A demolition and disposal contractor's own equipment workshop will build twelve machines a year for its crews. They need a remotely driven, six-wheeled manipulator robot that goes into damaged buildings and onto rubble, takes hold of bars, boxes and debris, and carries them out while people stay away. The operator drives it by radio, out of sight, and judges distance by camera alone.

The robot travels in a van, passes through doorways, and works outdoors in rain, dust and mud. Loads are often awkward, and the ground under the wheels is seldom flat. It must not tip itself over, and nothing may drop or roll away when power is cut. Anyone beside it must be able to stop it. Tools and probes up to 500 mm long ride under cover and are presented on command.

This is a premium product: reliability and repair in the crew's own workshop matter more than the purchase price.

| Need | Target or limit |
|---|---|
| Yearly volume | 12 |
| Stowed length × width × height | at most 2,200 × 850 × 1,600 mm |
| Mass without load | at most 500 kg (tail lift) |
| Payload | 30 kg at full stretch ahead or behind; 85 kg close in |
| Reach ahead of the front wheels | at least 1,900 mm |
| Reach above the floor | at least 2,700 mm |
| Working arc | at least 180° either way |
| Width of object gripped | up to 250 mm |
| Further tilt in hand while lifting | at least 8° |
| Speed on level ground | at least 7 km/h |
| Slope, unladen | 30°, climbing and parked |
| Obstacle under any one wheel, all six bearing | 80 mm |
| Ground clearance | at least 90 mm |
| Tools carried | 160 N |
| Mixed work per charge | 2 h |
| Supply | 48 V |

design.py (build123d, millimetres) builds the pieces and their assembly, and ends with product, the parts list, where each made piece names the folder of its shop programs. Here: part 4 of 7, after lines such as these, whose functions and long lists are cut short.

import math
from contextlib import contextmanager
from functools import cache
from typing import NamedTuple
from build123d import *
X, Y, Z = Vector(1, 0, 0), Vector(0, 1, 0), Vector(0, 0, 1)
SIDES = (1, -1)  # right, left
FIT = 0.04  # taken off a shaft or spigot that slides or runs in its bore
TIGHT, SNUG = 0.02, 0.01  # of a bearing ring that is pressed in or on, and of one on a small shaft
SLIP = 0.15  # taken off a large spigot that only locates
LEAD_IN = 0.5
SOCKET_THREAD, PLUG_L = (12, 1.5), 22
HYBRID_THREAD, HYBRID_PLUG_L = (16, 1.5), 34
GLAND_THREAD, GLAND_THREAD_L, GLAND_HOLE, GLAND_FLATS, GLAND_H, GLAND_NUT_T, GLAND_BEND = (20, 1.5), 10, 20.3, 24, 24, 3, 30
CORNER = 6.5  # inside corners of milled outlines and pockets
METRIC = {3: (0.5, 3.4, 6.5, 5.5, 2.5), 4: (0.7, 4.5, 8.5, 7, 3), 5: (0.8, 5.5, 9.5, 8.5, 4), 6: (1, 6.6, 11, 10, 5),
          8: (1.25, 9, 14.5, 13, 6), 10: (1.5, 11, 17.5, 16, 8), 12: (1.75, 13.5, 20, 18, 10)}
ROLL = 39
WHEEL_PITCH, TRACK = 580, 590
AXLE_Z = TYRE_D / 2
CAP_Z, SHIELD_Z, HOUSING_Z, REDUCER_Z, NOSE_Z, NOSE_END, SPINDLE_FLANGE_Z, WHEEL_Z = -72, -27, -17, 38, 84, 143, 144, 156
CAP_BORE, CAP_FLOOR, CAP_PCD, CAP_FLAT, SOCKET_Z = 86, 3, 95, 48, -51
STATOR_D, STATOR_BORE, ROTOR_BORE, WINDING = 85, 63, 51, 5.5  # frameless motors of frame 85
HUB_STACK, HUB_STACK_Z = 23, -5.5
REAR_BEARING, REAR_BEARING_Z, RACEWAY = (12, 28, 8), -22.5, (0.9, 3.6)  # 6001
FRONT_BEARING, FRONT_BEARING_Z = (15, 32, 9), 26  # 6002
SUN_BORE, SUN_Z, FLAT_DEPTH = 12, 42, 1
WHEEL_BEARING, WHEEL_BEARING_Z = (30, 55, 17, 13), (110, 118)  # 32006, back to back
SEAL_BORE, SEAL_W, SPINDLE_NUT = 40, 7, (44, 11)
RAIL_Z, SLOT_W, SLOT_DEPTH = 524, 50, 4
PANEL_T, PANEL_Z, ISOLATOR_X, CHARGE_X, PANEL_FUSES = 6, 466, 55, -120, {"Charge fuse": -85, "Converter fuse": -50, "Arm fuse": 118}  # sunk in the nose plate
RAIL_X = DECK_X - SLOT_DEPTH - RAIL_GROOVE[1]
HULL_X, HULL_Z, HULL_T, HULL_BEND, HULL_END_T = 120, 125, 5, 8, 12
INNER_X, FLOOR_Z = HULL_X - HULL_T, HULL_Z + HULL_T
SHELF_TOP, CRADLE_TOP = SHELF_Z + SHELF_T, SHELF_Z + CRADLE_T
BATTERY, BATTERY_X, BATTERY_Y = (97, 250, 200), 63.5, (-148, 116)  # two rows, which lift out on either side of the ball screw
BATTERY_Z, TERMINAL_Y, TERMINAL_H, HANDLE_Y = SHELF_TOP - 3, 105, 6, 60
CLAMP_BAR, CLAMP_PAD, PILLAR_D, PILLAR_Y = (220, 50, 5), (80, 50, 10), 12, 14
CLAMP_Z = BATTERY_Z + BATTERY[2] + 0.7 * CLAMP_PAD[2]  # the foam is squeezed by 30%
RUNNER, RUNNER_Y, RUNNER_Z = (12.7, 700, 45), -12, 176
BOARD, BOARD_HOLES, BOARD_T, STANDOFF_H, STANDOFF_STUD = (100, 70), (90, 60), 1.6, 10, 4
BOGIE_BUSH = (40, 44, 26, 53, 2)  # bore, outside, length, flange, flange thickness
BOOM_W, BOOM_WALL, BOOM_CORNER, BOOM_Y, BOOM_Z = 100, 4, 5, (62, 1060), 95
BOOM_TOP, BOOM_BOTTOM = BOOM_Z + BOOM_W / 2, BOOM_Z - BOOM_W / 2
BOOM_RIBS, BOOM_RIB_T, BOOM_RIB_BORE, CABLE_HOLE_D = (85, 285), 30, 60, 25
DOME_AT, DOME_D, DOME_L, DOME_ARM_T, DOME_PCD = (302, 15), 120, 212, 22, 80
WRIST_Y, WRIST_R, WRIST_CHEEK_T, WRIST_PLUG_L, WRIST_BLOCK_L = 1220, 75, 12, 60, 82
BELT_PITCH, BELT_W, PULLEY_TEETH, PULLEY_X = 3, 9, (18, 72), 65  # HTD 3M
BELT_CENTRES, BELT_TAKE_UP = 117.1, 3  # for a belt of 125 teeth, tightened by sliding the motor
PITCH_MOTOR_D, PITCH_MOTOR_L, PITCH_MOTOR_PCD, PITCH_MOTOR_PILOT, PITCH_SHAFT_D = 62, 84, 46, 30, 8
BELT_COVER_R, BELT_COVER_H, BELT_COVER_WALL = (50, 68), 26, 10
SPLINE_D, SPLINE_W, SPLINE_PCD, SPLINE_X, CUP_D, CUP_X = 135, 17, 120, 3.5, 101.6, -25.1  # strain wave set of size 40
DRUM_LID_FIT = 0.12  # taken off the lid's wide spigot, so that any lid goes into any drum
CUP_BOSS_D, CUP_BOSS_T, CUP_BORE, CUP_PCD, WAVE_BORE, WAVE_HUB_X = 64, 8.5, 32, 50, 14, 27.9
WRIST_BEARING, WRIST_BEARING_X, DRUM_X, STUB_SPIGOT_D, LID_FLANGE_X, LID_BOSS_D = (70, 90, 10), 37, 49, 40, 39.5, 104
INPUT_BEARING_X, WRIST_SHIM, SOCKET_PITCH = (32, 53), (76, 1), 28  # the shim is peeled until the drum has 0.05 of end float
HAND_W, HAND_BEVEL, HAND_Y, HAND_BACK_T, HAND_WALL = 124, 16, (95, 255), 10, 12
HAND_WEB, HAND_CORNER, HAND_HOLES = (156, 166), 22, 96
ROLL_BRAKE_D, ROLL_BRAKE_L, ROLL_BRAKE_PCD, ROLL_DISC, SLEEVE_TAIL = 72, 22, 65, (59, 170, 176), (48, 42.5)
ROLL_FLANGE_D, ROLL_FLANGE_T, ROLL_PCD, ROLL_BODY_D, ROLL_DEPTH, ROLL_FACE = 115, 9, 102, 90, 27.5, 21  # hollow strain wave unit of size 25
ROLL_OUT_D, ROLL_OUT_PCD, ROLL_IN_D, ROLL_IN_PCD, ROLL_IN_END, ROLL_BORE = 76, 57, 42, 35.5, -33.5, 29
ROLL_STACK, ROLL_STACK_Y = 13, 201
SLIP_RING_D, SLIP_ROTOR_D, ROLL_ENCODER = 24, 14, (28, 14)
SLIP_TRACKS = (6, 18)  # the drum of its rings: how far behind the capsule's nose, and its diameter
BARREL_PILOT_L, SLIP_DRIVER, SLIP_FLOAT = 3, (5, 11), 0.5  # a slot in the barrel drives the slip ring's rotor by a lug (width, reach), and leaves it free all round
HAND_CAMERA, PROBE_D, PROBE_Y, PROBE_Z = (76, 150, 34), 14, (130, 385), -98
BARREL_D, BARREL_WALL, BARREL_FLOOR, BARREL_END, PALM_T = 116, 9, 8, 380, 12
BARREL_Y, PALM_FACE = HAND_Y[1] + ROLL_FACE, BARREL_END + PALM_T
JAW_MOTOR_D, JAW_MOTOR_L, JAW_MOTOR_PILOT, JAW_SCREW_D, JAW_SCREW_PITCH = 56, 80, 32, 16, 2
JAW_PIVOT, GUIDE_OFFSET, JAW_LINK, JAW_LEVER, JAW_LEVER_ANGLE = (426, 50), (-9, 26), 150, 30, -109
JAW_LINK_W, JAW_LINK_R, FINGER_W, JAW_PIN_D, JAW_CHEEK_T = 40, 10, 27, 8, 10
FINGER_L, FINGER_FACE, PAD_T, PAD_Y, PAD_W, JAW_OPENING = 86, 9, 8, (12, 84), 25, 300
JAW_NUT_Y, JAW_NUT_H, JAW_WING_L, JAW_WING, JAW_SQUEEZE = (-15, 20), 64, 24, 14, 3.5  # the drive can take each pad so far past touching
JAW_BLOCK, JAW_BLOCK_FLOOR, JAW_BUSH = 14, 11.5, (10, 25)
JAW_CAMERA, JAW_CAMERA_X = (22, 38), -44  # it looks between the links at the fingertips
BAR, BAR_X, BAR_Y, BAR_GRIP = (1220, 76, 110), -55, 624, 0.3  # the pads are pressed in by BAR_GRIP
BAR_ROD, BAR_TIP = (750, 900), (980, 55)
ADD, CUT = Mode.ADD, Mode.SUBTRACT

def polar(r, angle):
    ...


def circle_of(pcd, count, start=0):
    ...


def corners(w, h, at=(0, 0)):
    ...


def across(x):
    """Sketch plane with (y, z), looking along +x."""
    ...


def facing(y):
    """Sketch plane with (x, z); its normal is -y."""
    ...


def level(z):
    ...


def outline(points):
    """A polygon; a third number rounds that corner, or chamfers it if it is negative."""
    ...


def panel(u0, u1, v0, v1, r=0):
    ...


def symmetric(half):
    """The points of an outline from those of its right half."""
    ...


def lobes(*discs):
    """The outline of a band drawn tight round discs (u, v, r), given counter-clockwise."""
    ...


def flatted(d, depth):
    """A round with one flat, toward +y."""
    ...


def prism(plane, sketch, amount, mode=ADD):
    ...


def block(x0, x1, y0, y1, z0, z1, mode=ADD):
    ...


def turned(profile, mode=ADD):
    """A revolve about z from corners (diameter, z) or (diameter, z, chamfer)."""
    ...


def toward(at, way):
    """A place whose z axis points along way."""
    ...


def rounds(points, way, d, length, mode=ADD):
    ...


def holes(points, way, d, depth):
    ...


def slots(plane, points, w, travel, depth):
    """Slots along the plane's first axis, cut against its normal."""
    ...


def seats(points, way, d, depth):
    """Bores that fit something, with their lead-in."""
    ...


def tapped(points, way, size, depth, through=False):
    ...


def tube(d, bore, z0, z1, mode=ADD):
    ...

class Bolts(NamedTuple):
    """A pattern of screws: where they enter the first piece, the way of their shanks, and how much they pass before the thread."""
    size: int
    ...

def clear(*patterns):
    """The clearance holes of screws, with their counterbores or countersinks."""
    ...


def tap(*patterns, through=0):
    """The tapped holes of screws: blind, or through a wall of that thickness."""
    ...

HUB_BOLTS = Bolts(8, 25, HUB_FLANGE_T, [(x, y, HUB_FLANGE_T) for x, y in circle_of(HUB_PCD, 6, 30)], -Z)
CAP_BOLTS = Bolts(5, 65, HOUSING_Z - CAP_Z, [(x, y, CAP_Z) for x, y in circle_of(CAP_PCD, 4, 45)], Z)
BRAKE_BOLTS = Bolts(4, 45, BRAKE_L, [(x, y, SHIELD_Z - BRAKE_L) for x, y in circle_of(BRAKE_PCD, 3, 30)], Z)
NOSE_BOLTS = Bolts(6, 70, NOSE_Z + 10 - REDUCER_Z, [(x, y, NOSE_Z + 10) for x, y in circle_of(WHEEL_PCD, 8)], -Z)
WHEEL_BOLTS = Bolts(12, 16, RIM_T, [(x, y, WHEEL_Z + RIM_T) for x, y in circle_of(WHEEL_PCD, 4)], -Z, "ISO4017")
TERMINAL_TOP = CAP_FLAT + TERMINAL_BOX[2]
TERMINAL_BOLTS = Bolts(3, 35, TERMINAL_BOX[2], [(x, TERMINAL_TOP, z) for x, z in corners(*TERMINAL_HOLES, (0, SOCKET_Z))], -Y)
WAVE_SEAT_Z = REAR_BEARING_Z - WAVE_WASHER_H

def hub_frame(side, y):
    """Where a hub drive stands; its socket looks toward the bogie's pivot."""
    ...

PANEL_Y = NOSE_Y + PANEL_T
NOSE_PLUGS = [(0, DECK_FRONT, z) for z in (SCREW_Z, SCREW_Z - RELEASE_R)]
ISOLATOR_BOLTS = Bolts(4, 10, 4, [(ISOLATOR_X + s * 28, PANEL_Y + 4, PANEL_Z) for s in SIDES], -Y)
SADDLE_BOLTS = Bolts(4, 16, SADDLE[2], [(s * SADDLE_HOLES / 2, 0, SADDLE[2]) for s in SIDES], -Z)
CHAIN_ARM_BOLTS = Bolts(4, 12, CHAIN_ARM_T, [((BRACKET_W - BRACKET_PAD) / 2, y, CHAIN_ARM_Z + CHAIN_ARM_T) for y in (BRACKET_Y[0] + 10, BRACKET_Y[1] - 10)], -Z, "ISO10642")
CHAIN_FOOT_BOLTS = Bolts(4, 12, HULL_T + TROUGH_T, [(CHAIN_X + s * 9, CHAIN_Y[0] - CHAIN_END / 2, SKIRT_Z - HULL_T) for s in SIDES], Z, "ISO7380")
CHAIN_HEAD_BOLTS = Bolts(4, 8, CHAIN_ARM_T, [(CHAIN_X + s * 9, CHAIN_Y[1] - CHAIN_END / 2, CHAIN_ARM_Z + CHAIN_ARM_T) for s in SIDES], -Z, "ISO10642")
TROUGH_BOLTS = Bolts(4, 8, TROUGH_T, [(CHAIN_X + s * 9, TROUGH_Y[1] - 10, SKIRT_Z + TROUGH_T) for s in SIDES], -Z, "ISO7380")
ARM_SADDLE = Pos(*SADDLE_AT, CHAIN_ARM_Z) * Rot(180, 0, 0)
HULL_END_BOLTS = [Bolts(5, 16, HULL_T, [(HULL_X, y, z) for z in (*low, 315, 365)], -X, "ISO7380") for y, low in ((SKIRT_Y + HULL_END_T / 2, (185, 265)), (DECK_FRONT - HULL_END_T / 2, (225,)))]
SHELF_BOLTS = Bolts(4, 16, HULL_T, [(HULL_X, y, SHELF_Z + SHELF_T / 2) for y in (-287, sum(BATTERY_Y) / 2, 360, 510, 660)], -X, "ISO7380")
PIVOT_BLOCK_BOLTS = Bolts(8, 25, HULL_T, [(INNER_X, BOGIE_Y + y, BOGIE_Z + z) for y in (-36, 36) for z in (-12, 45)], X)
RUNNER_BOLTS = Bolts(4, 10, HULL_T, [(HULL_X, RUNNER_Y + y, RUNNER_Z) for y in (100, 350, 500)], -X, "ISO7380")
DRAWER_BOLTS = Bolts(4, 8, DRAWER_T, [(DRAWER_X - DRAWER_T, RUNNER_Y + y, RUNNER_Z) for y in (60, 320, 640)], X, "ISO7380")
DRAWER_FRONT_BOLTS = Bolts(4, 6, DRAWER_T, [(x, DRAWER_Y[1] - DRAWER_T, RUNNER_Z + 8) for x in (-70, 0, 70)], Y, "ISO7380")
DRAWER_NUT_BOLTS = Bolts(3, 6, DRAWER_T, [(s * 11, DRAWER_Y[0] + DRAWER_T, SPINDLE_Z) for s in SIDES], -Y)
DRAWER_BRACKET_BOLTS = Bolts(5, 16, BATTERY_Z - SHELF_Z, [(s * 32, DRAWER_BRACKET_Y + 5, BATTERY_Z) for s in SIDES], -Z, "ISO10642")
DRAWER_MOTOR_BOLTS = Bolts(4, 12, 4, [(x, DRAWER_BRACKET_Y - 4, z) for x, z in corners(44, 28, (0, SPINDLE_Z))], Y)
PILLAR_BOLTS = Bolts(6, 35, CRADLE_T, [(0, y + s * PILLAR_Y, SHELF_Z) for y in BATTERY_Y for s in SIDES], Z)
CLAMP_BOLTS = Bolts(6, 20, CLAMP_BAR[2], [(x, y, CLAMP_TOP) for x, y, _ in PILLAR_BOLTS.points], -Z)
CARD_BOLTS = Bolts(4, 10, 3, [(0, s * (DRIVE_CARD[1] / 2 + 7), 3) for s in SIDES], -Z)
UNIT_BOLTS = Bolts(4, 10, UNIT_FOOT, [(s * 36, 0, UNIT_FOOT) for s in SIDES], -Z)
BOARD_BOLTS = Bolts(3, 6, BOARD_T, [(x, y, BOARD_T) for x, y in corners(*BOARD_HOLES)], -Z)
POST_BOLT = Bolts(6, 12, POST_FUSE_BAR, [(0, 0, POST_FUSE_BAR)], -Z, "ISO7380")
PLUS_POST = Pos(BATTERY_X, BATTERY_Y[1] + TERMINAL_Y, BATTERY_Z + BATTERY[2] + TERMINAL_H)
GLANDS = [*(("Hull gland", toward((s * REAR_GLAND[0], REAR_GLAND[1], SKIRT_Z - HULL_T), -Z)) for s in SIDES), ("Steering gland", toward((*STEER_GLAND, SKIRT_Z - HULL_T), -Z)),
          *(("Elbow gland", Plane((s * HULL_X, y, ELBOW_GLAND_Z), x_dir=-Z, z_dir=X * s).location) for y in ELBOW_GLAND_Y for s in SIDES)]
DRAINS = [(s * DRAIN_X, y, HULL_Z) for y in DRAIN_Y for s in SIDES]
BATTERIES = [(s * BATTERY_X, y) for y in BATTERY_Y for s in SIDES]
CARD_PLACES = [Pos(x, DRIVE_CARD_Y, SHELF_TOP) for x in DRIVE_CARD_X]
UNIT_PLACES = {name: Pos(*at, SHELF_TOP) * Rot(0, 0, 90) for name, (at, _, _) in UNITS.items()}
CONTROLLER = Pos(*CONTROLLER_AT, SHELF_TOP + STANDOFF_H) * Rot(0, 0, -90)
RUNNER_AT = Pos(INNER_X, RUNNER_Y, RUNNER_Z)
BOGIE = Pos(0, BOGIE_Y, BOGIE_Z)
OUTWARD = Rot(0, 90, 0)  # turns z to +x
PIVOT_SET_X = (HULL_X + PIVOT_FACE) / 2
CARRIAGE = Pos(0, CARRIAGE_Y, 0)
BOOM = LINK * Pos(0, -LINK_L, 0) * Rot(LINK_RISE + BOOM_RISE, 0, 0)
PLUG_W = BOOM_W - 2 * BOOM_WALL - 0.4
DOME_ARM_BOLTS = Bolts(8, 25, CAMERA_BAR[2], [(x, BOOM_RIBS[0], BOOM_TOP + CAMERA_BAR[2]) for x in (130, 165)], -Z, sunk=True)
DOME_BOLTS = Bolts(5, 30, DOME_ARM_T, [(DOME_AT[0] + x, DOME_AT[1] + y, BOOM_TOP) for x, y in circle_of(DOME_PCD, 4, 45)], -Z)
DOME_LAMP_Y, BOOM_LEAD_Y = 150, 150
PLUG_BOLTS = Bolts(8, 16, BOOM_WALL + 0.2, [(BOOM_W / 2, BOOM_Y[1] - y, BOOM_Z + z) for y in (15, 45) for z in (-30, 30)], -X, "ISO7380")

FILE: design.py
def make_dome_arm():
    (x, y), r, bar = DOME_AT, DOME_D / 2 + 3, BOOM_RIBS[0]
    with BuildPart() as arm:
        prism(level(BOOM_TOP), outline([(112, bar - 20, 5), (x - r - 22, bar - 20, 20), (x - r, y - r, 50), (x + r, y - r, r - 1), (x + r, y + r, 30), (x + 22, bar + 20, 20), (x + 22, DOME_LAMP_Y), (x - 22, DOME_LAMP_Y),
                                        (x - 22, bar + 20, 15), (112, bar + 20, 5)]), -DOME_ARM_T)
        holes([(x, y, BOOM_TOP)], -Z, 40, DOME_ARM_T)
        clear(DOME_BOLTS)
        tap(DOME_ARM_BOLTS, through=DOME_ARM_T)
        tapped([(x, DOME_LAMP_Y, BOOM_TOP - DOME_ARM_T / 2)], -Y, 8, 14)
    return arm.part


def make_dome_lamp():
    with BuildPart() as lamp:
        turned([(0, -10), (8, -10), (8, 0), (34, 0, 3), (38, 36), (32, 36), (32, 33), (0, 33)])
    return lamp.part


DOME = Pos(*DOME_AT, BOOM_TOP - DOME_ARM_T)
BUBBLE_Z = DOME_D / 2 - 3 - DOME_L


def make_dome_case():
    with BuildPart() as case:
        turned([(0, 0), (DOME_D, 0), (DOME_D, -14), (DOME_D - 4, -16), (DOME_D - 4, BUBBLE_Z + 34), (DOME_D, BUBBLE_Z + 32), (DOME_D, BUBBLE_Z + 20, 2), (0, BUBBLE_Z + 20)])
        tap(DOME_BOLTS.seen_from(DOME), through=10)
    return case.part


def make_dome_bubble():
    with BuildPart() as bubble:
        with Locations((0, 0, BUBBLE_Z)):
            Sphere(DOME_D / 2 - 3)
        block(-DOME_D, DOME_D, -DOME_D, DOME_D, BUBBLE_Z + 20, 0, CUT)
    return bubble.part


# ======== Wrist: the origin is on the pitch axis ========

WRIST = BOOM * Pos(0, WRIST_Y, BOOM_Z)
WRIST_X = BOOM_W / 2
WRIST_OUT = WRIST_X + WRIST_CHEEK_T
BLOCK_REAR = BOOM_Y[1] - WRIST_Y
MOTOR_AT = (-BELT_CENTRES, 0)
WRIST_BOLTS = Bolts(8, 20, WRIST_CHEEK_T, [(WRIST_OUT, y, z) for y, z in corners(58, 76, (BLOCK_REAR + WRIST_BLOCK_L / 2, 0))], -X, sunk=True)
PITCH_MOTOR_BOLTS = Bolts(4, 14, WRIST_CHEEK_T, [(WRIST_OUT, MOTOR_AT[0] + y, z) for y, z in circle_of(PITCH_MOTOR_PCD, 4, 45)], -X, sunk=True)
STUB_BOLTS = Bolts(4, 16, WRIST_CHEEK_T, [(WRIST_OUT, y, z) for y, z in circle_of(51, 4, 45)], -X, sunk=True)
CUP_BOLTS = Bolts(10, 45, CUP_X + CUP_BOSS_T + WRIST_X, [(CUP_X + CUP_BOSS_T, y, z) for y, z in circle_of(CUP_PCD, 8)], -X)
SPLINE_BOLTS = Bolts(8, 50, LID_FLANGE_X - SPLINE_X, [(LID_FLANGE_X, y, z) for y, z in circle_of(SPLINE_PCD, 12, 15)], -X)
COVER_POINTS = [polar(BELT_COVER_R[1] - BELT_COVER_WALL / 2, a) for a in (-85, 0, 85)] + [(MOTOR_AT[0] + y, z) for y, z in (polar(BELT_COVER_R[0] - BELT_COVER_WALL / 2, a) for a in (99, 261))]
BELT_COVER_BOLTS = Bolts(4, 35, BELT_COVER_H, [(WRIST_OUT + BELT_COVER_H, y, z) for y, z in COVER_POINTS], -X, "ISO7380")
HAND_BACK = HAND_Y[0] - HAND_BACK_T
DRUM_BOLTS = Bolts(8, 25, HAND_BACK_T, [(x, HAND_Y[0], z) for x, z in corners(64, 80)], -Y)
SOCKETS = {"Socket": -SOCKET_PITCH / 2, "Signal socket": SOCKET_PITCH / 2}
SOCKET_THREADS = {"Socket": HYBRID_THREAD, "Signal socket": SOCKET_THREAD}
WRIST_SOCKETS = {name: (-WRIST_OUT, MOTOR_AT[0], z) for name, z in SOCKETS.items()}


def make_wrist_block():
    with BuildPart() as wrist:
        prism(facing(BLOCK_REAR), outline([(*p, BOOM_CORNER) for p in corners(BOOM_W, BOOM_W)]), -WRIST_BLOCK_L)
        prism(facing(BLOCK_REAR), outline([(*p, 3) for p in corners(PLUG_W, PLUG_W)]), WRIST_PLUG_L)
        holes([(-WRIST_X, *MOTOR_AT)], X, PITCH_MOTOR_D + BELT_TAKE_UP + 1, BOOM_W)
        holes([(-27, BLOCK_REAR - WRIST_PLUG_L, 0)], Y, 32, WRIST_PLUG_L + 38)  # the harness's way
        tap(*WRIST_BOLTS.both(), *(b.seen_from(BOOM.inverse() * WRIST) for b in PLUG_BOLTS.both()))
    return wrist.part


def wrist_cheek(side):
    prism(across(side * WRIST_X), outline([(BLOCK_REAR - 6, -WRIST_X, 18), (-85, -WRIST_X, 40), (-45, -WRIST_R, 70), (WRIST_R, -WRIST_R, WRIST_R - 0.5), (WRIST_R, WRIST_R, WRIST_R - 0.5), (-45, WRIST_R, 70),
                                           (-85, WRIST_X, 40), (BLOCK_REAR - 6, WRIST_X, 18)]), side * WRIST_CHEEK_T)
    clear(WRIST_BOLTS if side > 0 else WRIST_BOLTS.mirrored())


def make_right_wrist_cheek():
    with BuildPart() as cheek:
        wrist_cheek(1)
        seats([(WRIST_OUT, 0, 0)], -X, STUB_SPIGOT_D, WRIST_CHEEK_T)
        screws = [p[1:] for p in PITCH_MOTOR_BOLTS.points]
        for points, w, depth in (([MOTOR_AT], PITCH_MOTOR_PILOT + SLIP, WRIST_CHEEK_T), (screws, METRIC[4][1], WRIST_CHEEK_T), (screws, METRIC[4][2], PITCH_MOTOR_BOLTS.sink)):
            slots(across(WRIST_OUT), points, w, BELT_TAKE_UP, depth)
        clear(STUB_BOLTS)
        tap(BELT_COVER_BOLTS, through=WRIST_CHEEK_T)
    return cheek.part


def make_left_wrist_cheek():
    with BuildPart() as cheek:
        wrist_cheek(-1)
        seats([(-WRIST_OUT, 0, 0)], X, CUP_BORE, WRIST_CHEEK_T)
        tap(CUP_BOLTS, through=WRIST_CHEEK_T)
        for name, at in WRIST_SOCKETS.items():
            holes([at], X, SOCKET_THREADS[name][0], WRIST_CHEEK_T)
    return cheek.part


def make_wrist_anchor():
    """It holds the flexspline still and carries the drum's left bearing; z is the pitch axis."""
    bore, shoulder = WRIST_BEARING[0] - FIT, -WRIST_BEARING_X - WRIST_BEARING[2]
    with BuildPart() as anchor:
        turned([(0, -WRIST_OUT), (CUP_BORE - FIT, -WRIST_OUT, LEAD_IN), (CUP_BORE - FIT, -WRIST_X), (WRIST_BEARING[0] + 5, -WRIST_X), (WRIST_BEARING[0] + 5, shoulder), (bore, shoulder), (bore, CUP_X, LEAD_IN), (CUP_BORE - FIT, CUP_X),
                (CUP_BORE - FIT, CUP_X + 5, LEAD_IN), (0, CUP_X + 5)])
        clear(CUP_BOLTS.seen_from(OUTWARD))
    return anchor.part


def make_wrist_stub():
    bore, shoulder, (first, second) = WRIST_BEARING[0] - FIT, WRIST_BEARING_X + WRIST_BEARING[2] + WRIST_SHIM[1], INPUT_BEARING_X
    seat, w = FRONT_BEARING[1] - TIGHT, FRONT_BEARING[2]
    with BuildPart() as stub:
        turned([(seat, first, LEAD_IN), (bore, first, LEAD_IN), (bore, shoulder), (WRIST_BEARING[0] + 5, shoulder), (WRIST_BEARING[0] + 5, WRIST_X), (STUB_SPIGOT_D - FIT, WRIST_X), (STUB_SPIGOT_D - FIT, WRIST_OUT, LEAD_IN), (seat, WRIST_OUT, LEAD_IN),
                (seat, second), (27, second), (27, first + w), (seat, first + w)])
        tap(STUB_BOLTS.seen_from(OUTWARD))
    return stub.part


def make_wrist_drum():
    with BuildPart() as drum:
        r = WRIST_R - 0.5
        prism(across(-DRUM_X), outline([(-r, -r, r - 0.5), (30, -r, 60), (HAND_BACK, -HAND_W / 2), (HAND_BACK, HAND_W / 2), (30, r, 60), (-r, r, r - 0.5)]), 2 * DRUM_X)
        seats([(DRUM_X, 0, 0)], -X, SPLINE_D, DRUM_X - SPLINE_X)
        holes([(SPLINE_X, 0, 0)], -X, CUP_D + 4, SPLINE_X - CUP_X + 4)
        holes([(-DRUM_X, 0, 0)], X, WRIST_BEARING[1] - 6, DRUM_X)
        seats([(-DRUM_X, 0, 0)], X, WRIST_BEARING[1] - TIGHT, DRUM_X - WRIST_BEARING_X)
        tap(SPLINE_BOLTS, DRUM_BOLTS)
    return drum.part


def make_drum_lid():
    z = SPLINE_X + SPLINE_W
    with BuildPart() as lid:
        turned([(CUP_D + 4, z), (SPLINE_D - DRUM_LID_FIT, z, LEAD_IN), (SPLINE_D - DRUM_LID_FIT, LID_FLANGE_X, LEAD_IN), (LID_BOSS_D, LID_FLANGE_X), (LID_BOSS_D, DRUM_X, LEAD_IN), (WRIST_BEARING[1] - TIGHT, DRUM_X, LEAD_IN),
                (WRIST_BEARING[1] - TIGHT, WRIST_BEARING_X), (WRIST_BEARING[1] - 6, WRIST_BEARING_X), (WRIST_BEARING[1] - 6, z + 10), (CUP_D + 4, z + 10)])
        clear(SPLINE_BOLTS.seen_from(OUTWARD))
    return lid.part


def make_circular_spline():
    with BuildPart() as ring:
        turned([(CUP_D + 0.2, SPLINE_X), (SPLINE_D - FIT, SPLINE_X, 1), (SPLINE_D - FIT, SPLINE_X + SPLINE_W, 1), (CUP_D + 0.2, SPLINE_X + SPLINE_W)])
        clear(SPLINE_BOLTS.seen_from(OUTWARD))
    return ring.part


def make_flexspline():
    with BuildPart() as cup:
        top, d = SPLINE_X + SPLINE_W, CUP_D - 0.4
        turned([(CUP_BORE, CUP_X), (CUP_BOSS_D, CUP_X), (CUP_BOSS_D, CUP_X + 0.6), (d, CUP_X + 0.6, 4), (d, top), (d - 2.4, top), (d - 2.4, CUP_X + 2, 3.4), (CUP_BOSS_D, CUP_X + 2), (CUP_BOSS_D, CUP_X + CUP_BOSS_T), (CUP_BORE, CUP_X + CUP_BOSS_T)])
        clear(CUP_BOLTS.seen_from(OUTWARD))
    return cup.part


def make_wave_generator():
    with BuildPart() as plug:
        rounds([(0, 0, SPLINE_X)], Z, CUP_D - 3.2, SPLINE_W - 0.3)
        tube(89, 77, SPLINE_X + 9, SPLINE_X + SPLINE_W, CUT)
        rounds([(0, 0, SPLINE_X)], Z, 31.4, WAVE_HUB_X - SPLINE_X)
        prism(level(SPLINE_X), flatted(WAVE_BORE, FLAT_DEPTH), WAVE_HUB_X - SPLINE_X, CUT)
        holes([(0, 0, WAVE_HUB_X - 3.7)], Y, 5, 20)
    return plug.part


PULLEY_L, PULLEY_FACE = 20, BELT_W + 1.3


def make_input_shaft():
    first, end = INPUT_BEARING_X[0], PULLEY_X + PULLEY_L
    with BuildPart() as shaft:
        turned([(0, SPLINE_X), (WAVE_BORE - FIT, SPLINE_X, LEAD_IN), (WAVE_BORE - FIT, WAVE_HUB_X), (19, WAVE_HUB_X), (19, first), (FRONT_BEARING[0] + SNUG, first), (FRONT_BEARING[0] + SNUG, WRIST_OUT - 0.5),
                (WAVE_BORE - FIT, WRIST_OUT - 0.5), (WAVE_BORE - FIT, end, LEAD_IN), (0, end)])
        block(-9, 9, WAVE_BORE / 2 - FLAT_DEPTH - FIT, 9, SPLINE_X, WAVE_HUB_X, CUT)
        block(-9, 9, WAVE_BORE / 2 - FLAT_DEPTH - FIT, 9, end - 8, end, CUT)
    return shaft.part


def pitch_d(teeth):
    return teeth * BELT_PITCH / math.pi


PULLEY_SET_Z = PULLEY_X + PULLEY_L - 3.8


def pulley_hub(teeth):
    return min(pitch_d(teeth) - 1.2, 33)


def make_pulley(teeth, bore):
    d, face = pitch_d(teeth) - 0.76, PULLEY_X + 1.2
    with BuildPart() as pulley:
        turned([(bore, WRIST_OUT if teeth > 30 else PULLEY_X), (min(d + 4, 20), WRIST_OUT if teeth > 30 else PULLEY_X), *([(20, PULLEY_X)] if teeth > 30 else []), (d + 4, PULLEY_X), (d + 4, face), (d, face), (d, face + PULLEY_FACE),
                (d + 4, face + PULLEY_FACE), (d + 4, face + PULLEY_FACE + 1), (pulley_hub(teeth), face + PULLEY_FACE + 1), (pulley_hub(teeth), PULLEY_X + PULLEY_L), (bore, PULLEY_X + PULLEY_L)])
        holes([(*polar(d / 2 - 0.3, k * 360 / teeth), face) for k in range(teeth)], Z, 1.9, PULLEY_FACE)
        holes([(0, 0, PULLEY_SET_Z)], Y, 4, d)
    return pulley.part


def make_belt():
    with BuildPart() as belt:
        for grow, mode in ((0.8, ADD), (-0.36, CUT)):  # its teeth are left off
            prism(across(PULLEY_X + 1.85), lobes((*MOTOR_AT, pitch_d(PULLEY_TEETH[0]) / 2 + grow), (0, 0, pitch_d(PULLEY_TEETH[1]) / 2 + grow)), BELT_W, mode)
    return belt.part


def make_pitch_motor():
    at = [(WRIST_X, *MOTOR_AT)]
    with BuildPart() as motor:
        rounds(at, -X, PITCH_MOTOR_D, 36)
        rounds(at, -X, PITCH_MOTOR_D - 16, PITCH_MOTOR_L)  # brake and encoder
        rounds(at, X, PITCH_MOTOR_PILOT - FIT, 3)
        holes([(WRIST_X + 3, *MOTOR_AT)], -X, PITCH_SHAFT_D + 0.2, 60)
        tap(PITCH_MOTOR_BOLTS, through=9)
    return motor.part


def make_pitch_motor_shaft():
    with BuildPart() as shaft:
        rounds([(0, 0, WRIST_X - 56.8)], Z, PITCH_SHAFT_D, PULLEY_X + PULLEY_L - WRIST_X + 56.8)
        block(-5, 5, PITCH_SHAFT_D / 2 - FLAT_DEPTH, 5, PULLEY_X + PULLEY_L - 8, PULLEY_X + PULLEY_L, CUT)
    return shaft.part


def make_belt_cover():
    small, large = BELT_COVER_R
    with BuildPart() as cover:
        prism(across(WRIST_OUT), lobes((*MOTOR_AT, small), (0, 0, large)), BELT_COVER_H)
        prism(across(WRIST_OUT), lobes((*MOTOR_AT, small - BELT_COVER_WALL), (0, 0, large - BELT_COVER_WALL)), BELT_COVER_H - 2.5, CUT)
        clear(BELT_COVER_BOLTS)
    return cover.part


# ======== Hand and roll joint: the origin is on the pitch axis ========

ROLL_AXIS = Pos(0, HAND_Y[1], 0) * Rot(-90, 0, 0)  # z forward from the reducer's seat
HAND_BOLTS = Bolts(6, 70, HAND_WEB[0] - HAND_Y[0], [(x, HAND_WEB[0], z) for x, z in corners(HAND_HOLES, HAND_HOLES)], -Y)  # driven from the front, beside the barrel
ROLL_BOLTS = Bolts(4, 20, ROLL_FLANGE_T, [(x, y, ROLL_FLANGE_T) for x, y in circle_of(ROLL_PCD, 12, 15)], -Z)
SLEEVE_END = ROLL_STACK_Y - HAND_Y[1]
SLEEVE_BOLTS = Bolts(3, 25, ROLL_IN_END - SLEEVE_END, [(x, y, SLEEVE_END) for x, y in circle_of(ROLL_IN_PCD, 6)], Z)
BARREL_BOLTS = Bolts(4, 14, BARREL_FLOOR, [(x, y, ROLL_FACE + BARREL_FLOOR) for x, y in circle_of(ROLL_OUT_PCD, 12)], -Z)
SLIP_RING_BOLTS = Bolts(3, 10, 3, [(x, HAND_WEB[0] - 3, z) for x, z in circle_of(36, 3, 90)], Y)
ROLL_BRAKE_BOLTS = Bolts(3, 30, ROLL_BRAKE_L, [(x, HAND_WEB[1] + ROLL_BRAKE_L, z) for x, z in circle_of(ROLL_BRAKE_PCD, 3, 90)], -Y)
ROLL_LEAD_HOLES = [(0, HAND_WEB[0], -37.5), (30, HAND_WEB[0], 0)]  # stator, brake
WRIST_DRIVE_BOLTS = Bolts(3, 10, 3, [(s * 36, HAND_Y[0] + 3, 0) for s in SIDES], -Y)
HAND_CAMERA_Y = sum(HAND_Y) / 2 + 10
HAND_CAMERA_BOLTS = Bolts(5, 40, HAND_CAMERA[2], [(s * 28, y, HAND_W / 2 + HAND_CAMERA[2]) for y in (125, 165) for s in SIDES], -Z)
PROBE_BOLTS = Bolts(5, 60, -PROBE_Z + 14 - HAND_W / 2, [(s * 14, 160, PROBE_Z - 14) for s in SIDES], Z)
HAND_SOCKETS = {name: (-HAND_W / 2, 132, z) for name, z in SOCKETS.items()}
HAND_LEAD_HOLE = (0, 108, HAND_W / 2)


def hand_section():
    return outline([(*p, -HAND_BEVEL) for p in corners(HAND_W, HAND_W)])


def make_hand_back():
    with BuildPart() as plate:
        prism(facing(HAND_Y[0]), hand_section(), HAND_BACK_T)
        clear(DRUM_BOLTS)
        tap(WRIST_DRIVE_BOLTS, HAND_BOLTS, through=HAND_BACK_T)
    return plate.part


def make_hand_housing():
    room = HAND_W - 2 * HAND_WALL
    with BuildPart() as housing:
        prism(facing(HAND_Y[1]), hand_section(), HAND_Y[1] - HAND_Y[0])
        prism(facing(HAND_WEB[0]), outline([(*p, HAND_CORNER) for p in corners(room, room)]), HAND_WEB[0] - HAND_Y[0], CUT)
        seats([(0, HAND_Y[1], 0)], -Y, ROLL_BODY_D, ROLL_DEPTH + 1)
        holes([(0, HAND_Y[1], 0)], -Y, STATOR_D, HAND_Y[1] - ROLL_STACK_Y)
        holes([(0, HAND_Y[1], 0)], -Y, STATOR_D - 3, HAND_Y[1] - HAND_WEB[1])
        holes([(0, HAND_WEB[0], 0)], Y, SLIP_RING_D + 0.5, HAND_WEB[1] - HAND_WEB[0])
        holes(ROLL_LEAD_HOLES, Y, 6.5, HAND_WEB[1] - HAND_WEB[0])
        clear(HAND_BOLTS)
        holes(HAND_BOLTS.points, Y, METRIC[6][2], HAND_Y[1] - HAND_WEB[0])
        tap(ROLL_BOLTS.seen_from(ROLL_AXIS.inverse()), HAND_CAMERA_BOLTS, PROBE_BOLTS)
        tap(SLIP_RING_BOLTS, ROLL_BRAKE_BOLTS, through=HAND_WEB[1] - HAND_WEB[0])
        for name, at in HAND_SOCKETS.items():
            holes([at], X, SOCKET_THREADS[name][0], HAND_WALL)
        holes([HAND_LEAD_HOLE], -Z, 9, HAND_WALL)
    return housing.part


def make_wrist_drive():
    with BuildPart() as drive:
        block(-30, 30, HAND_Y[0], HAND_Y[0] + 26, -28, 28)
        block(-42, 42, HAND_Y[0], HAND_Y[0] + 3, -10, 10)
        clear(WRIST_DRIVE_BOLTS)
    return drive.part


def make_roll_housing():
    face = ROLL_FACE - BARREL_PILOT_L - 1
    with BuildPart() as case:
        turned([(35.9, -ROLL_DEPTH), (ROLL_BODY_D - FIT, -ROLL_DEPTH, 0.8), (ROLL_BODY_D - FIT, 0), (ROLL_FLANGE_D, 0), (ROLL_FLANGE_D, ROLL_FLANGE_T), (ROLL_BODY_D, ROLL_FLANGE_T), (ROLL_BODY_D, face, 0.8),
                (ROLL_OUT_D + 0.4, face), (ROLL_OUT_D + 0.4, 2), (35.9, 2)])
        clear(ROLL_BOLTS)
    return case.part


def make_roll_output():
    with BuildPart() as disc:
        turned([(35.4, 2.3), (ROLL_OUT_D - FIT, 2.3), (ROLL_OUT_D - FIT, ROLL_FACE, LEAD_IN), (35.4, ROLL_FACE)])
        tap(BARREL_BOLTS, through=8)
    return disc.part


def make_roll_input():
    with BuildPart() as shaft:
        turned([(ROLL_BORE, ROLL_IN_END), (ROLL_IN_D, ROLL_IN_END), (ROLL_IN_D, -ROLL_DEPTH - 0.4), (35, -ROLL_DEPTH - 0.4), (35, ROLL_FACE - 1), (ROLL_BORE, ROLL_FACE - 1)])
        tap(SLEEVE_BOLTS, through=5.2)
    return shaft.part


def make_rotor_sleeve():
    """Its tail drives the brake's disc by a flat."""
    seat, (d, bore), tail = SLEEVE_END + ROLL_STACK, SLEEVE_TAIL, ROLL_DISC[1] - 1 - HAND_Y[1]
    with BuildPart() as sleeve:
        turned([(ROLL_BORE, SLEEVE_END), (bore, SLEEVE_END), (bore, tail), (d - FIT, tail, LEAD_IN), (d - FIT, SLEEVE_END), (ROTOR_BORE - FIT, SLEEVE_END, LEAD_IN), (ROTOR_BORE - FIT, seat), (55, seat), (55, ROLL_IN_END + 3),
                (ROLL_IN_D + FIT, ROLL_IN_END + 3, LEAD_IN), (ROLL_IN_D + FIT, ROLL_IN_END), (ROLL_BORE, ROLL_IN_END)])
        block(-d, d, d / 2 - FLAT_DEPTH - FIT, d, tail, tail + 9, CUT)
        clear(SLEEVE_BOLTS)
    return sleeve.part


def make_roll_brake_body():
    (d, y0, y1), bore, z = ROLL_DISC, SLEEVE_TAIL[0] + 1, -HAND_Y[1]
    with BuildPart() as body:
        tube(ROLL_BRAKE_D, bore, z + HAND_WEB[1], z + HAND_WEB[1] + ROLL_BRAKE_L)
        tube(d + 1, bore, z + y0 - 0.1, z + y1 + 0.1, CUT)
        clear(ROLL_BRAKE_BOLTS.seen_from(ROLL_AXIS))
    return body.part


def make_roll_brake_disc():
    d, y0, y1 = ROLL_DISC
    with BuildPart() as disc:
        rounds([(0, 0, y0 - HAND_Y[1])], Z, d, y1 - y0)
        prism(level(y0 - HAND_Y[1]), flatted(SLEEVE_TAIL[0], FLAT_DEPTH), y1 - y0, CUT)
    return disc.part


def make_slip_ring():
    with BuildPart() as capsule:
        rounds([(0, HAND_WEB[0], 0)], -Y, 44, 3)
        rounds([(0, HAND_WEB[0] - 3, 0)], -Y, *ROLL_ENCODER)  # it reads the slip ring's rotor, and so the gripper itself
        rounds([(0, HAND_WEB[0] - 3, 0)], Y, SLIP_RING_D, BARREL_Y - HAND_WEB[0])
        holes([(0, BARREL_Y - 3, 0)], -Y, SLIP_ROTOR_D + 0.2, 50)
        holes([(0, BARREL_Y - 3 - SLIP_TRACKS[0], 0)], -Y, SLIP_TRACKS[1] + 0.2, 50 - SLIP_TRACKS[0])
        clear(SLIP_RING_BOLTS)
    return capsule.part


def make_slip_rotor():
    with BuildPart() as rotor:
        rounds([(0, BARREL_Y - 52.8, 0)], Y, SLIP_ROTOR_D, 52.8 + BARREL_FLOOR)
        chamfer(rotor.edges().sort_by(Axis.Y)[-1], LEAD_IN)
        rounds([(0, BARREL_Y - 52.8, 0)], Y, SLIP_TRACKS[1], 49.6 - SLIP_TRACKS[0])
        block(0, SLIP_DRIVER[1], BARREL_Y + 1, BARREL_Y + BARREL_FLOOR - 2, FIT - SLIP_DRIVER[0] / 2, SLIP_DRIVER[0] / 2 - FIT)
    return rotor.part


def make_hand_camera():
    w, length, h = HAND_CAMERA
    with BuildPart() as camera:
        prism(facing(HAND_CAMERA_Y + length / 2), outline(symmetric([(w / 2, HAND_W / 2), (w / 2, HAND_W / 2 + h, -4)])), length + 10)
        holes([(0, HAND_CAMERA_Y + length / 2, HAND_W / 2 + h / 2)], -Y, 24, 4)
        holes([(s * 25, HAND_CAMERA_Y + length / 2, HAND_W / 2 + h / 2) for s in SIDES], -Y, 14, 2)
        clear(HAND_CAMERA_BOLTS)
    return camera.part


def make_probe_holder():
    with BuildPart() as holder:
        prism(facing(175), outline(symmetric([(21, PROBE_Z - 14), (21, -HAND_W / 2)])), 30)
        seats([(0, 175, PROBE_Z)], -Y, PROBE_D, 30)
        clear(PROBE_BOLTS)
        tapped([(0, 160, PROBE_Z - 14)], Z, 5, 9, True)
    return holder.part


def make_probe():
    with BuildPart() as probe:
        turned([(0, 0), (PROBE_D - FIT, 0, 1), (PROBE_D - FIT, PROBE_Y[1] - PROBE_Y[0], 1), (0, PROBE_Y[1] - PROBE_Y[0])])
    return probe.part


# ======== Gripper ========

GRIPPER = WRIST * Rot(0, ROLL, 0)
PAD_FACE = FINGER_FACE + PAD_T


def jaw_angle(opening):
    return math.degrees(math.asin((opening / 2 + PAD_FACE - JAW_PIVOT[1]) / JAW_LINK))


def nut_y(angle):
    return JAW_PIVOT[0] + polar(JAW_LEVER, angle + JAW_LEVER_ANGLE)[0]


JAW_ANGLE, JAW_SHUT, JAW_OPEN = jaw_angle(BAR[2] - 2 * BAR_GRIP), jaw_angle(-2 * JAW_SQUEEZE), jaw_angle(JAW_OPENING)
LEVER_PIN = polar(JAW_LEVER, JAW_LEVER_ANGLE)
GUIDE_PIVOT = (JAW_PIVOT[0] + GUIDE_OFFSET[0], JAW_PIVOT[1] + GUIDE_OFFSET[1])
JAW_CHEEK_X = JAW_LINK_W / 2 + 0.2
PALM_BOLTS = Bolts(5, 20, PALM_T, [(x, PALM_FACE, z) for x, z in circle_of(BARREL_D - BARREL_WALL, 4, 45)], -Y)
JAW_MOTOR_BOLTS = Bolts(4, 14, PALM_T, [(x, PALM_FACE, z) for x, z in circle_of(45, 4, 45)], -Y, sunk=True)
JAW_CHEEK_BOLTS = Bolts(5, 20, PALM_T, [(JAW_CHEEK_X + JAW_CHEEK_T / 2, BARREL_END, z) for z in (-34, 34)], Y, sunk=True)
PIN_TIGHT, PIN_FREE = JAW_PIN_D - 0.02, JAW_PIN_D + 0.03


def make_barrel():
    """Its recess centres it on the roll reducer's output."""
    rear, end, floor = ROLL_FACE - BARREL_PILOT_L, BARREL_END - HAND_Y[1], ROLL_FACE + BARREL_FLOOR
    bore, way, (w, reach) = BARREL_D - 2 * BARREL_WALL, SLIP_ROTOR_D + 2 * SLIP_FLOAT, SLIP_DRIVER
    with BuildPart() as barrel:
        turned([(way, ROLL_FACE), (ROLL_OUT_D, ROLL_FACE), (ROLL_OUT_D, rear, LEAD_IN), (BARREL_D, rear, 3), (BARREL_D, end, LEAD_IN), (bore, end, LEAD_IN), (bore, floor), (way, floor)])
        slots(level(floor), [((reach + SLIP_FLOAT) / 2, 0)], w, reach + SLIP_FLOAT, BARREL_FLOOR)
        clear(BARREL_BOLTS)
        tap(PALM_BOLTS.seen_from(ROLL_AXIS))
    return barrel.part

def make_palm():
    z0, z1 = BARREL_END - HAND_Y[1], PALM_FACE - HAND_Y[1]
    with BuildPart() as palm:
        turned([(JAW_MOTOR_PILOT, z0, LEAD_IN), (BARREL_D, z0, LEAD_IN), (BARREL_D, z1, LEAD_IN), (JAW_MOTOR_PILOT, z1)])
        clear(*(b.seen_from(ROLL_AXIS) for b in (PALM_BOLTS, JAW_MOTOR_BOLTS, *JAW_CHEEK_BOLTS.both())))
        holes([(JAW_CAMERA_X, 0, z0)], Z, SOCKET_THREAD[0], PALM_T)
    return palm.part


def make_jaw_motor():
    at = [(0, BARREL_END, 0)]
    with BuildPart() as motor:
        rounds(at, -Y, JAW_MOTOR_D, JAW_MOTOR_L)
        rounds(at, Y, JAW_MOTOR_PILOT - FIT, 8)
        holes([(0, BARREL_END + 8, 0)], -Y, JAW_SCREW_D + 0.2, 40)
        holes([(0, BARREL_END - 10, 0)], -Y, 30.2, 10.2)
        tap(JAW_MOTOR_BOLTS, through=9)
    return motor.part


JAW_SCREW_END = 462


def make_jaw_screw():
    with BuildPart() as screw:
        rounds([(0, BARREL_END - 31.8, 0)], Y, JAW_SCREW_D, JAW_SCREW_END - BARREL_END + 31.8)
        rounds([(0, BARREL_END - 10.1, 0)], -Y, 30, 10)  # thrust collar
    return screw.part


JAW_SLOT = (nut_y(JAW_SHUT) - JAW_WING_L / 2, nut_y(JAW_OPEN) + JAW_WING_L / 2)


def make_jaw_cheek():
    half = [(0, JAW_SLOT[1] + 10), (20, JAW_SLOT[1] + 10, 10), (JAW_PIVOT[1] + 10, JAW_PIVOT[0] + 16, 20), (GUIDE_PIVOT[1] + 14, GUIDE_PIVOT[0] + 10, 12), (GUIDE_PIVOT[1] + 14, GUIDE_PIVOT[0] - 14, 10), (46, PALM_FACE)]
    with BuildPart() as cheek:
        prism(across(JAW_CHEEK_X), outline([(p[1], p[0], *p[2:]) for p in symmetric(half[1:])]), JAW_CHEEK_T)
        prism(across(JAW_CHEEK_X), panel(*JAW_SLOT, -JAW_WING / 2, JAW_WING / 2, 2.5), JAW_CHEEK_T, CUT)
        seats([(JAW_CHEEK_X + JAW_CHEEK_T, y, s * z) for y, z in (JAW_PIVOT, GUIDE_PIVOT) for s in SIDES], -X, PIN_TIGHT, JAW_CHEEK_T)
        tap(JAW_CHEEK_BOLTS)
    return cheek.part


def make_jaw_nut():
    """The origin is in the middle of its slots."""
    (y0, y1), wing, r = JAW_NUT_Y, JAW_CHEEK_X + JAW_CHEEK_T, JAW_BLOCK / 2 + FIT
    with BuildPart() as nut:
        prism(across(-FINGER_W / 2), panel(y0, y1, -JAW_NUT_H / 2, JAW_NUT_H / 2, 2), FINGER_W)
        prism(across(-wing), outline([(*p, 3) for p in corners(JAW_WING_L, JAW_WING - 0.1)]), 2 * wing)
        for s in SIDES:  # the blocks on the levers' pins slide in these
            prism(across(-wing), outline([(-r, s * JAW_BLOCK_FLOOR, 4), (r, s * JAW_BLOCK_FLOOR, 4), (r, s * JAW_NUT_H), (-r, s * JAW_NUT_H)]), 2 * wing, CUT)
        holes([(0, y0, 0)], Y, JAW_SCREW_D, y1 - y0)
    return nut.part


def make_jaw_block():
    """It spreads the pin's 6 kN over the slot's wall: 30 N/mm2."""
    with BuildPart() as slider:
        prism(across(-FINGER_W / 2), outline([(*p, 3) for p in corners(JAW_BLOCK, JAW_BLOCK)]), FINGER_W)
        seats([(FINGER_W / 2, 0, 0)], -X, JAW_BUSH[0] - TIGHT, FINGER_W)
    return slider.part


def make_jaw_camera():
    d, length = JAW_CAMERA
    with BuildPart() as camera:
        turned([(0, -7), (SOCKET_THREAD[0], -7), (SOCKET_THREAD[0], 0), (d, 0), (d, length, 1), (d - 6, length), (d - 6, length - 2), (0, length - 2)])
    return camera.part


def jaw_link(lever):
    half, fork = JAW_LINK_W / 2, FINGER_W / 2 + 0.2
    with BuildSketch(across(-half)) as side:
        add(lobes((0, 0, JAW_LINK_R), (JAW_LINK, 0, JAW_LINK_R)))
        if lever:
            add(lobes((0, 0, JAW_LINK_R), (*LEVER_PIN, 8)))
            fillet(side.sketch_local.vertices().sort_by_distance((JAW_LINK_R, -JAW_LINK_R, 0))[0], CORNER)
    extrude(side.sketch, JAW_LINK_W)
    prism(level(-JAW_LINK), panel(-fork, fork, JAW_LINK - 32, JAW_LINK + 20, CORNER), 2 * JAW_LINK, CUT)
    if lever:
        prism(level(-JAW_LINK), panel(-fork, fork, -30, 22, CORNER), 2 * JAW_LINK, CUT)
    prism(level(-JAW_LINK), panel(-fork, fork, 36, JAW_LINK - 46, CORNER), 2 * JAW_LINK, CUT)
    holes([(-half, 0, 0)], X, PIN_FREE, JAW_LINK_W)
    holes([(-half, JAW_LINK, 0)] + [(-half, *LEVER_PIN)] * lever, X, PIN_TIGHT, JAW_LINK_W)


def make_drive_link():
    with BuildPart() as link:
        jaw_link(True)
    return link.part


def make_guide_link():
    with BuildPart() as link:
        jaw_link(False)
    return link.part


def make_finger():
    """The origin is on the drive link's pin."""
    y, z = GUIDE_OFFSET
    with BuildPart() as finger:
        prism(across(-FINGER_W / 2), outline([(-8, -FINGER_FACE, 8), (FINGER_L, -FINGER_FACE, 2), (FINGER_L, 0, 4), (y + 12, z + 11, 10), (y - 13, z + 11, 10)]), FINGER_W)
        seats([(FINGER_W / 2, 0, 0), (FINGER_W / 2, y, z)], -X, PIN_FREE, FINGER_W)
    return finger.part


def make_finger_pad():
    (y0, y1), ribs = PAD_Y, 6
    step = (y1 - y0) / (ribs - 0.25)
    with BuildPart() as pad:
        teeth = [p for k in range(ribs) for y in [y0 + k * step] for p in ((y, -PAD_FACE), (y + 0.75 * step, -PAD_FACE), (y + 0.8 * step, 2.5 - PAD_FACE), (y + 0.95 * step, 2.5 - PAD_FACE))][:-2]
        prism(across(-PAD_W / 2), outline([*teeth, (y1, -FINGER_FACE), (y0, -FINGER_FACE)]), PAD_W)
    return pad.part


def make_dowel(d, length):
    with BuildPart() as pin:
        turned([(0, 0), (d, 0, LEAD_IN), (d, length, LEAD_IN), (0, length)])
    return pin.part


# ======== The inert dummy bar: the origin is in its middle ========

def make_dummy_bar():
    length, depth, h = BAR
    with BuildPart() as bar:
        prism(across(-length / 2), outline([(*p, 5) for p in corners(depth, h)]), length)
        prism(facing(-depth / 2), outline([(-590, -h / 2), (-590, h / 2 + 8), (-300, h / 2 + 26), (-80, h / 2), (-80, -h / 2), (-300, -h / 2 - 20)]), -depth)
        rounds([(370, -depth / 2, 5)], -Y, 96, 30)
    return bar.part


def make_dummy_end():
    end, (thick, thin) = BAR[0] / 2, BAR_ROD
    with BuildPart() as cap:
        prism(across(end), outline([(*p, 8) for p in corners(BAR[1] + 10, BAR[2] + 6)]), 28)
        rounds([(end, 0, 0)], X, 44, thick - end)
        rounds([(end, 0, 0)], X, 26, thin - end)
        with Locations((thin, 0, 0)):
            Sphere(14)
        tip = Vector(BAR_TIP[0] - thin, 0, BAR_TIP[1])
        rounds([(thin, 0, 0)], tip.normalized(), 22, tip.length)
    return cap.part


def make_dummy_box():
    with BuildPart() as box:
        prism(level(0), outline([(*p, 5) for p in corners(130, 64)]), 36)
    return box.part


# ======== Where each copy stands, which body it belongs to, and the order of assembly ========

HERE = Location()
TURNED = Rot(0, 0, 180)
PLACES, BODIES, ORDER, JOINS, SCREWS, BETWEEN_LIPS = {}, {"hull": []}, [[]], [], {}, []


def point(frame, *at):
    return [round(v, 3) for v in (frame * Pos(Vector(*at))).position]


def direction(frame, way):
    return [round(v, 6) for v in (frame * Pos(way)).position - frame.position]


def copy_of(name, body, place):
    PLACES.setdefault(name, []).append(place)
    copy = f"{name}-{len(PLACES[name])}"
    BODIES.setdefault(body, []).append(copy)
    return copy


def step(copies, frame, way, travel):
    ORDER[-1].append({"put": copies, "from": direction(frame, way), "travel": travel} if ORDER[-1] else {"put": copies})


def put(name, body, frame=HERE, way=Z, travel=150, at=HERE):
    """One copy at frame * at, which comes in from way, a direction of that frame."""
    copy = copy_of(name, body, frame * at)
    step([copy], frame, way, travel)
    return copy


def put_unit(parts, frame=HERE, way=Z, travel=150):
    """The parts (name, body) or (name, body, place) of one bought unit, in one step."""
    copies = [copy_of(name, body, frame * (at[0] if at else HERE)) for name, body, *at in parts]
    step(copies, frame, way, travel)
    return copies


def screw_name(kind, size, length):
    name = {"ISO4762": "Cap screw", "ISO7380": "Button screw", "ISO10642": "Countersunk screw", "ISO4017": "Bolt", "ISO4026": "Set screw"}[kind] + f" M{size}x{length}"
    SCREWS[name] = kind, size, length
    return name


def fasten(body, frame, *patterns, extra=2):
    screws = []
    for b in patterns:
        name = screw_name(b.kind, b.size, b.length)
        copies = [copy_of(name, body, frame * toward(p, -b.way)) for p in b.at(b.sink)]
        step(copies, frame, -b.way, b.length + b.sink + extra)
        screws += copies
    return screws


def set_screw(body, frame, size, length, tip, way):
    """A set screw whose tip is at that point and which is driven from way."""
    put(screw_name("ISO4026", size, length), body, frame, way, length + 30, toward(Vector(tip) + way * length, way))


def join(a, b, how="press"):
    JOINS.append([a, b, how])


def press_bush(name, body, seat, frame, at, way):
    join(put(name, body, frame, way, 40, toward(at, way)), seat)
    return f"{name}-{len(PLACES[name])}"


@contextmanager
def aside(name, frame=HERE, way=Z, travel=300):
    """What is put inside is built on the bench first and then comes in as one."""
    ORDER.append([])
    yield
    steps = ORDER.pop()
    ORDER[-1].append({"group": name, "steps": steps})
    step([f"@{name}"], frame, way, travel)


def pick(bolts, side):
    return bolts if side > 0 else bolts.mirrored()


HANDS = {1: "right", -1: "left"}
WHEELS = [(f"{HANDS[s]} {place}", s, y, f"{HANDS[s]} {carrier}") for place, y, carrier in (("rear", -WHEEL_PITCH, "knuckle"), ("middle", 0, "rocker"), ("front", WHEEL_PITCH, "rocker")) for s in SIDES]


def fit_bearing(name, inner_body, outer_body, frame, at, way, shaft=None, seat=None, travel=60):
    inner, outer = put_unit([(f"{name} inner ring", inner_body, at), (f"{name} outer ring", outer_body, at)], frame, way, travel)
    if shaft:
        join(inner, shaft)
    if seat:
        join(outer, seat)
    return inner, outer


def fit_hub_drive(name, side, y, carrier):
    frame, wheel, rotor = hub_frame(side, y), f"{name} wheel", f"{name} rotor"
    with aside(f"{name} hub drive", frame):
        housing = put("Motor housing", carrier, frame)
        join(put("Hub stator", carrier, frame, -Z, 60, Pos(0, 0, HUB_STACK_Z)), housing, "glue")
        with aside(f"{name} rotor", frame, -Z, 120):
            shaft = put("Rotor shaft", rotor, frame)
            join(put("Hub rotor", rotor, frame, -Z, 80, Pos(0, 0, HUB_STACK_Z)), shaft, "glue")
            fit_bearing("Bearing 6002", rotor, carrier, frame, Pos(0, 0, FRONT_BEARING_Z), Z, shaft)
            fit_bearing("Bearing 6001", rotor, carrier, frame, Pos(0, 0, REAR_BEARING_Z), -Z, shaft)
        with aside(f"{name} end shield", frame, -Z, 60):
            put("End shield", carrier, frame)
            put("Wave washer", carrier, frame, Z, 20, Pos(0, 0, WAVE_SEAT_Z))
        put_unit([("Brake body", carrier), ("Brake disc", rotor)], frame, -Z, 60)
        fasten(carrier, frame, BRAKE_BOLTS)
        put("Brake cap", carrier, frame, -Z, 60)
        fasten(carrier, frame, CAP_BOLTS)
        put_unit([("Reducer case", carrier), ("Reducer sun", rotor), ("Reducer carrier", wheel)], frame, Z, 60)
        with aside(f"{name} spindle", frame, Z, 60):
            nose = put("Hub nose", carrier, frame)
            outer = fit_bearing("Wheel bearing", wheel, carrier, frame, Pos(0, 0, WHEEL_BEARING_Z[1]), Z, seat=nose)[0]
            join(put("Hub seal", carrier, frame, Z, 30, Pos(0, 0, NOSE_END - SEAL_W)), nose)
            join(outer, put("Wheel spindle", wheel, frame, Z, 100))
            fit_bearing("Wheel bearing", wheel, carrier, frame, Pos(0, 0, WHEEL_BEARING_Z[0]) * Rot(180, 0, 0), -Z, seat=nose)
            put("Spindle nut", wheel, frame, -Z, 50, Pos(0, 0, WHEEL_BEARING_Z[0] - WHEEL_BEARING[2] - SPINDLE_NUT[1]))
        fasten(carrier, frame, NOSE_BOLTS)
    fasten(carrier, frame, HUB_BOLTS)
    with aside(f"{name} terminal box", frame, Y, 20):
        put("Terminal box", carrier, frame)
        put("Motor socket", carrier, frame, Y, 20, toward((0, TERMINAL_TOP, SOCKET_Z), Y))
    fasten(carrier, frame, TERMINAL_BOLTS)


def fit_wheel(name, side, y, _):
    frame = hub_frame(side, y)
    put_unit([("Rim", f"{name} wheel"), ("Tyre", f"{name} wheel", frame.inverse() * Pos(side * TRACK / 2, y, AXLE_Z) * OUTWARD)], frame, Z, 200)
    fasten(f"{name} wheel", frame, WHEEL_BOLTS)


def fit_board(name, body, frame):
    step([copy_of("Standoff", body, frame * Pos(x, y, -STANDOFF_H)) for x, y in corners(*BOARD_HOLES)], frame, Z, 20)
    put(name, body, frame, Z, 40)
    fasten(body, frame, BOARD_BOLTS)


def fit_drawer():
    for s in SIDES:
        at = RUNNER_AT if s > 0 else Pos(-INNER_X, RUNNER_Y, RUNNER_Z) * Rot(0, 180, 0)
        put_unit([("Runner rail", "hull", at), ("Runner slide", "drawer", at)], HERE, Z, 300)
        fasten("hull", HERE, pick(RUNNER_BOLTS, s))
    with aside("drawer"):
        put_unit([("Drawer motor", "hull"), ("Drawer spindle", "drawer spindle"), ("Drawer nut", "drawer")])
        put("Drawer bracket", "hull")
        fasten("hull", HERE, DRAWER_MOTOR_BOLTS)
        put("Drawer", "drawer", HERE, Y, 720)
        fasten("drawer", HERE, DRAWER_NUT_BOLTS)
    fasten("drawer", HERE, *DRAWER_BOLTS.both())
    put("Hull front", "hull", way=Y)
    fasten("hull", HERE, *HULL_END_BOLTS[1].both())
    with aside("drawer front", HERE, Y, 50):
        join(put("Drawer front", "drawer"), put("Drawer gasket", "drawer", HERE, -Y, 20), "glue")
    fasten("drawer", HERE, DRAWER_FRONT_BOLTS)
    ORDER[-1][-1] = {"put": ORDER[-1][-1]["put"], "path": [[0, -20, 0], [20, 0, 0], [0, 0, 300]]}


def fit_electrics():
    for at in CARD_PLACES:
        put("Drive card", "hull", at, Z, 200)
        fasten("hull", at, CARD_BOLTS)
    for name, at in UNIT_PLACES.items():
        put(name, "hull", at, Z, 200)
        fasten("hull", at, UNIT_BOLTS)
    fit_board("Controller board", "hull", CONTROLLER)


def fit_nose():
    with aside("nose", HERE, Y, 150):
        put("Nose plate", "hull")
        put("Isolator", "hull", way=Y)
        fasten("hull", HERE, ISOLATOR_BOLTS)
        for name, x in {"Charging socket": CHARGE_X, **PANEL_FUSES}.items():
            put(name, "hull", HERE, Y, 60, toward((x, PANEL_Y, PANEL_Z), Y))
        for at in NOSE_PLUGS:
            put("Nose plug", "hull", HERE, Y, 20, toward(at, Y))


def fit_stop_button(body, frame, wall):
    put("Stop button", body, frame, Z, 30)
    put("Stop contacts", body, frame, -Z, 30, Pos(0, 0, -wall))


def fit_buffer(name, frame, bolts):
    join(*put_unit([("Buffer plate", "hull"), (name, "hull")], frame, Z, 10), "glue")  # bonded by its maker
    fasten("hull", frame, bolts)


def fit_chain():
    put_unit([("Energy chain", "hull"), ("Chain bracket", "carriage", CARRIAGE)], travel=170)
    fasten("hull", HERE, CHAIN_FOOT_BOLTS)
    with aside("chain arm", CARRIAGE, Z, 40):
        put("Chain arm", "carriage", CARRIAGE)
        put("Cable saddle", "carriage", CARRIAGE * ARM_SADDLE, Z, 30)
        fasten("carriage", CARRIAGE * ARM_SADDLE, SADDLE_BOLTS)
    fasten("carriage", CARRIAGE, CHAIN_ARM_BOLTS, CHAIN_HEAD_BOLTS)


def fit_hull():
    join(put("Right hull half", "hull"), put("Left hull half", "hull", way=-X), "weld")
    put("Hull rear", "hull", way=-Y)
    fasten("hull", HERE, *HULL_END_BOLTS[0].both())
    for at in DRAINS:
        put("Drain valve", "hull", HERE, -Z, 20, toward(at, -Z))
    fit_drawer()
    with aside("shelf"):
        put("Shelf", "hull")
        step([copy_of("Clamp pillar", "hull", Pos(x, y, (CRADLE_TOP + CLAMP_Z) / 2)) for x, y, _ in PILLAR_BOLTS.points], HERE, Z, 20)
        fasten("hull", HERE, PILLAR_BOLTS)
    fasten("hull", HERE, *SHELF_BOLTS.both(), DRAWER_BRACKET_BOLTS)
    frames = [BOGIE * Rot(0, 0, 90 - 90 * s) for s in SIDES]
    with aside("bogie shaft", BOGIE, X, 480):
        put("Bogie shaft", "hull", BOGIE, at=OUTWARD)
        put("Pivot block", "hull", frames[0], X)
    put("Pivot block", "hull", frames[1], X)
    fasten("hull", HERE, *PIVOT_BLOCK_BOLTS.both())
    for frame in frames:
        set_screw("hull", frame, 10, 25, (PIVOT_SET_X, 0, (FIT - BOGIE_BUSH[0]) / 2), -Z)
    for name, at in GLANDS:
        put(name, "hull", at, Z, GLAND_THREAD_L + 2)
        put("Gland nut", "hull", at, -Z, 20, Pos(0, 0, -HULL_T - GLAND_NUT_T))
    fit_bogies()
    fit_electrics()
    put("Chain trough", "hull")
    fasten("hull", HERE, TROUGH_BOLTS)
    for at in BATTERIES:
        put("Battery", "hull", Pos(*at, BATTERY_Z), Z, 220)
    put("Main fuse", "hull", PLUS_POST, Z, 20)
    fasten("hull", PLUS_POST, POST_BOLT)
    for k, y in enumerate(BATTERY_Y, 1):
        with aside(f"battery clamp {k}", HERE, Z, 50):
            bar = put("Battery clamp", "hull", Pos(0, y, CLAMP_Z))
            for s in SIDES:
                join(put("Clamp pad", "hull", Pos(s * BATTERY_X, y, CLAMP_Z - CLAMP_PAD[2]), -Z, 20), bar, "glue")
    fasten("hull", HERE, CLAMP_BOLTS)


def rail_frame(side):
    return Pos(side * RAIL_X, 0, RAIL_Z) * Rot(0, 90 * side, 0)


def fit_dowels(points, way, grip, *pieces):
    """Once the screws are tight, the holes are reamed through both pieces and the dowels driven in flush."""
    for p in points:
        dowel = put("Dowel 8x40", "hull", HERE, way, 50, toward(Vector(p) + way * grip, -way))
        for piece in pieces:
            join(dowel, piece)
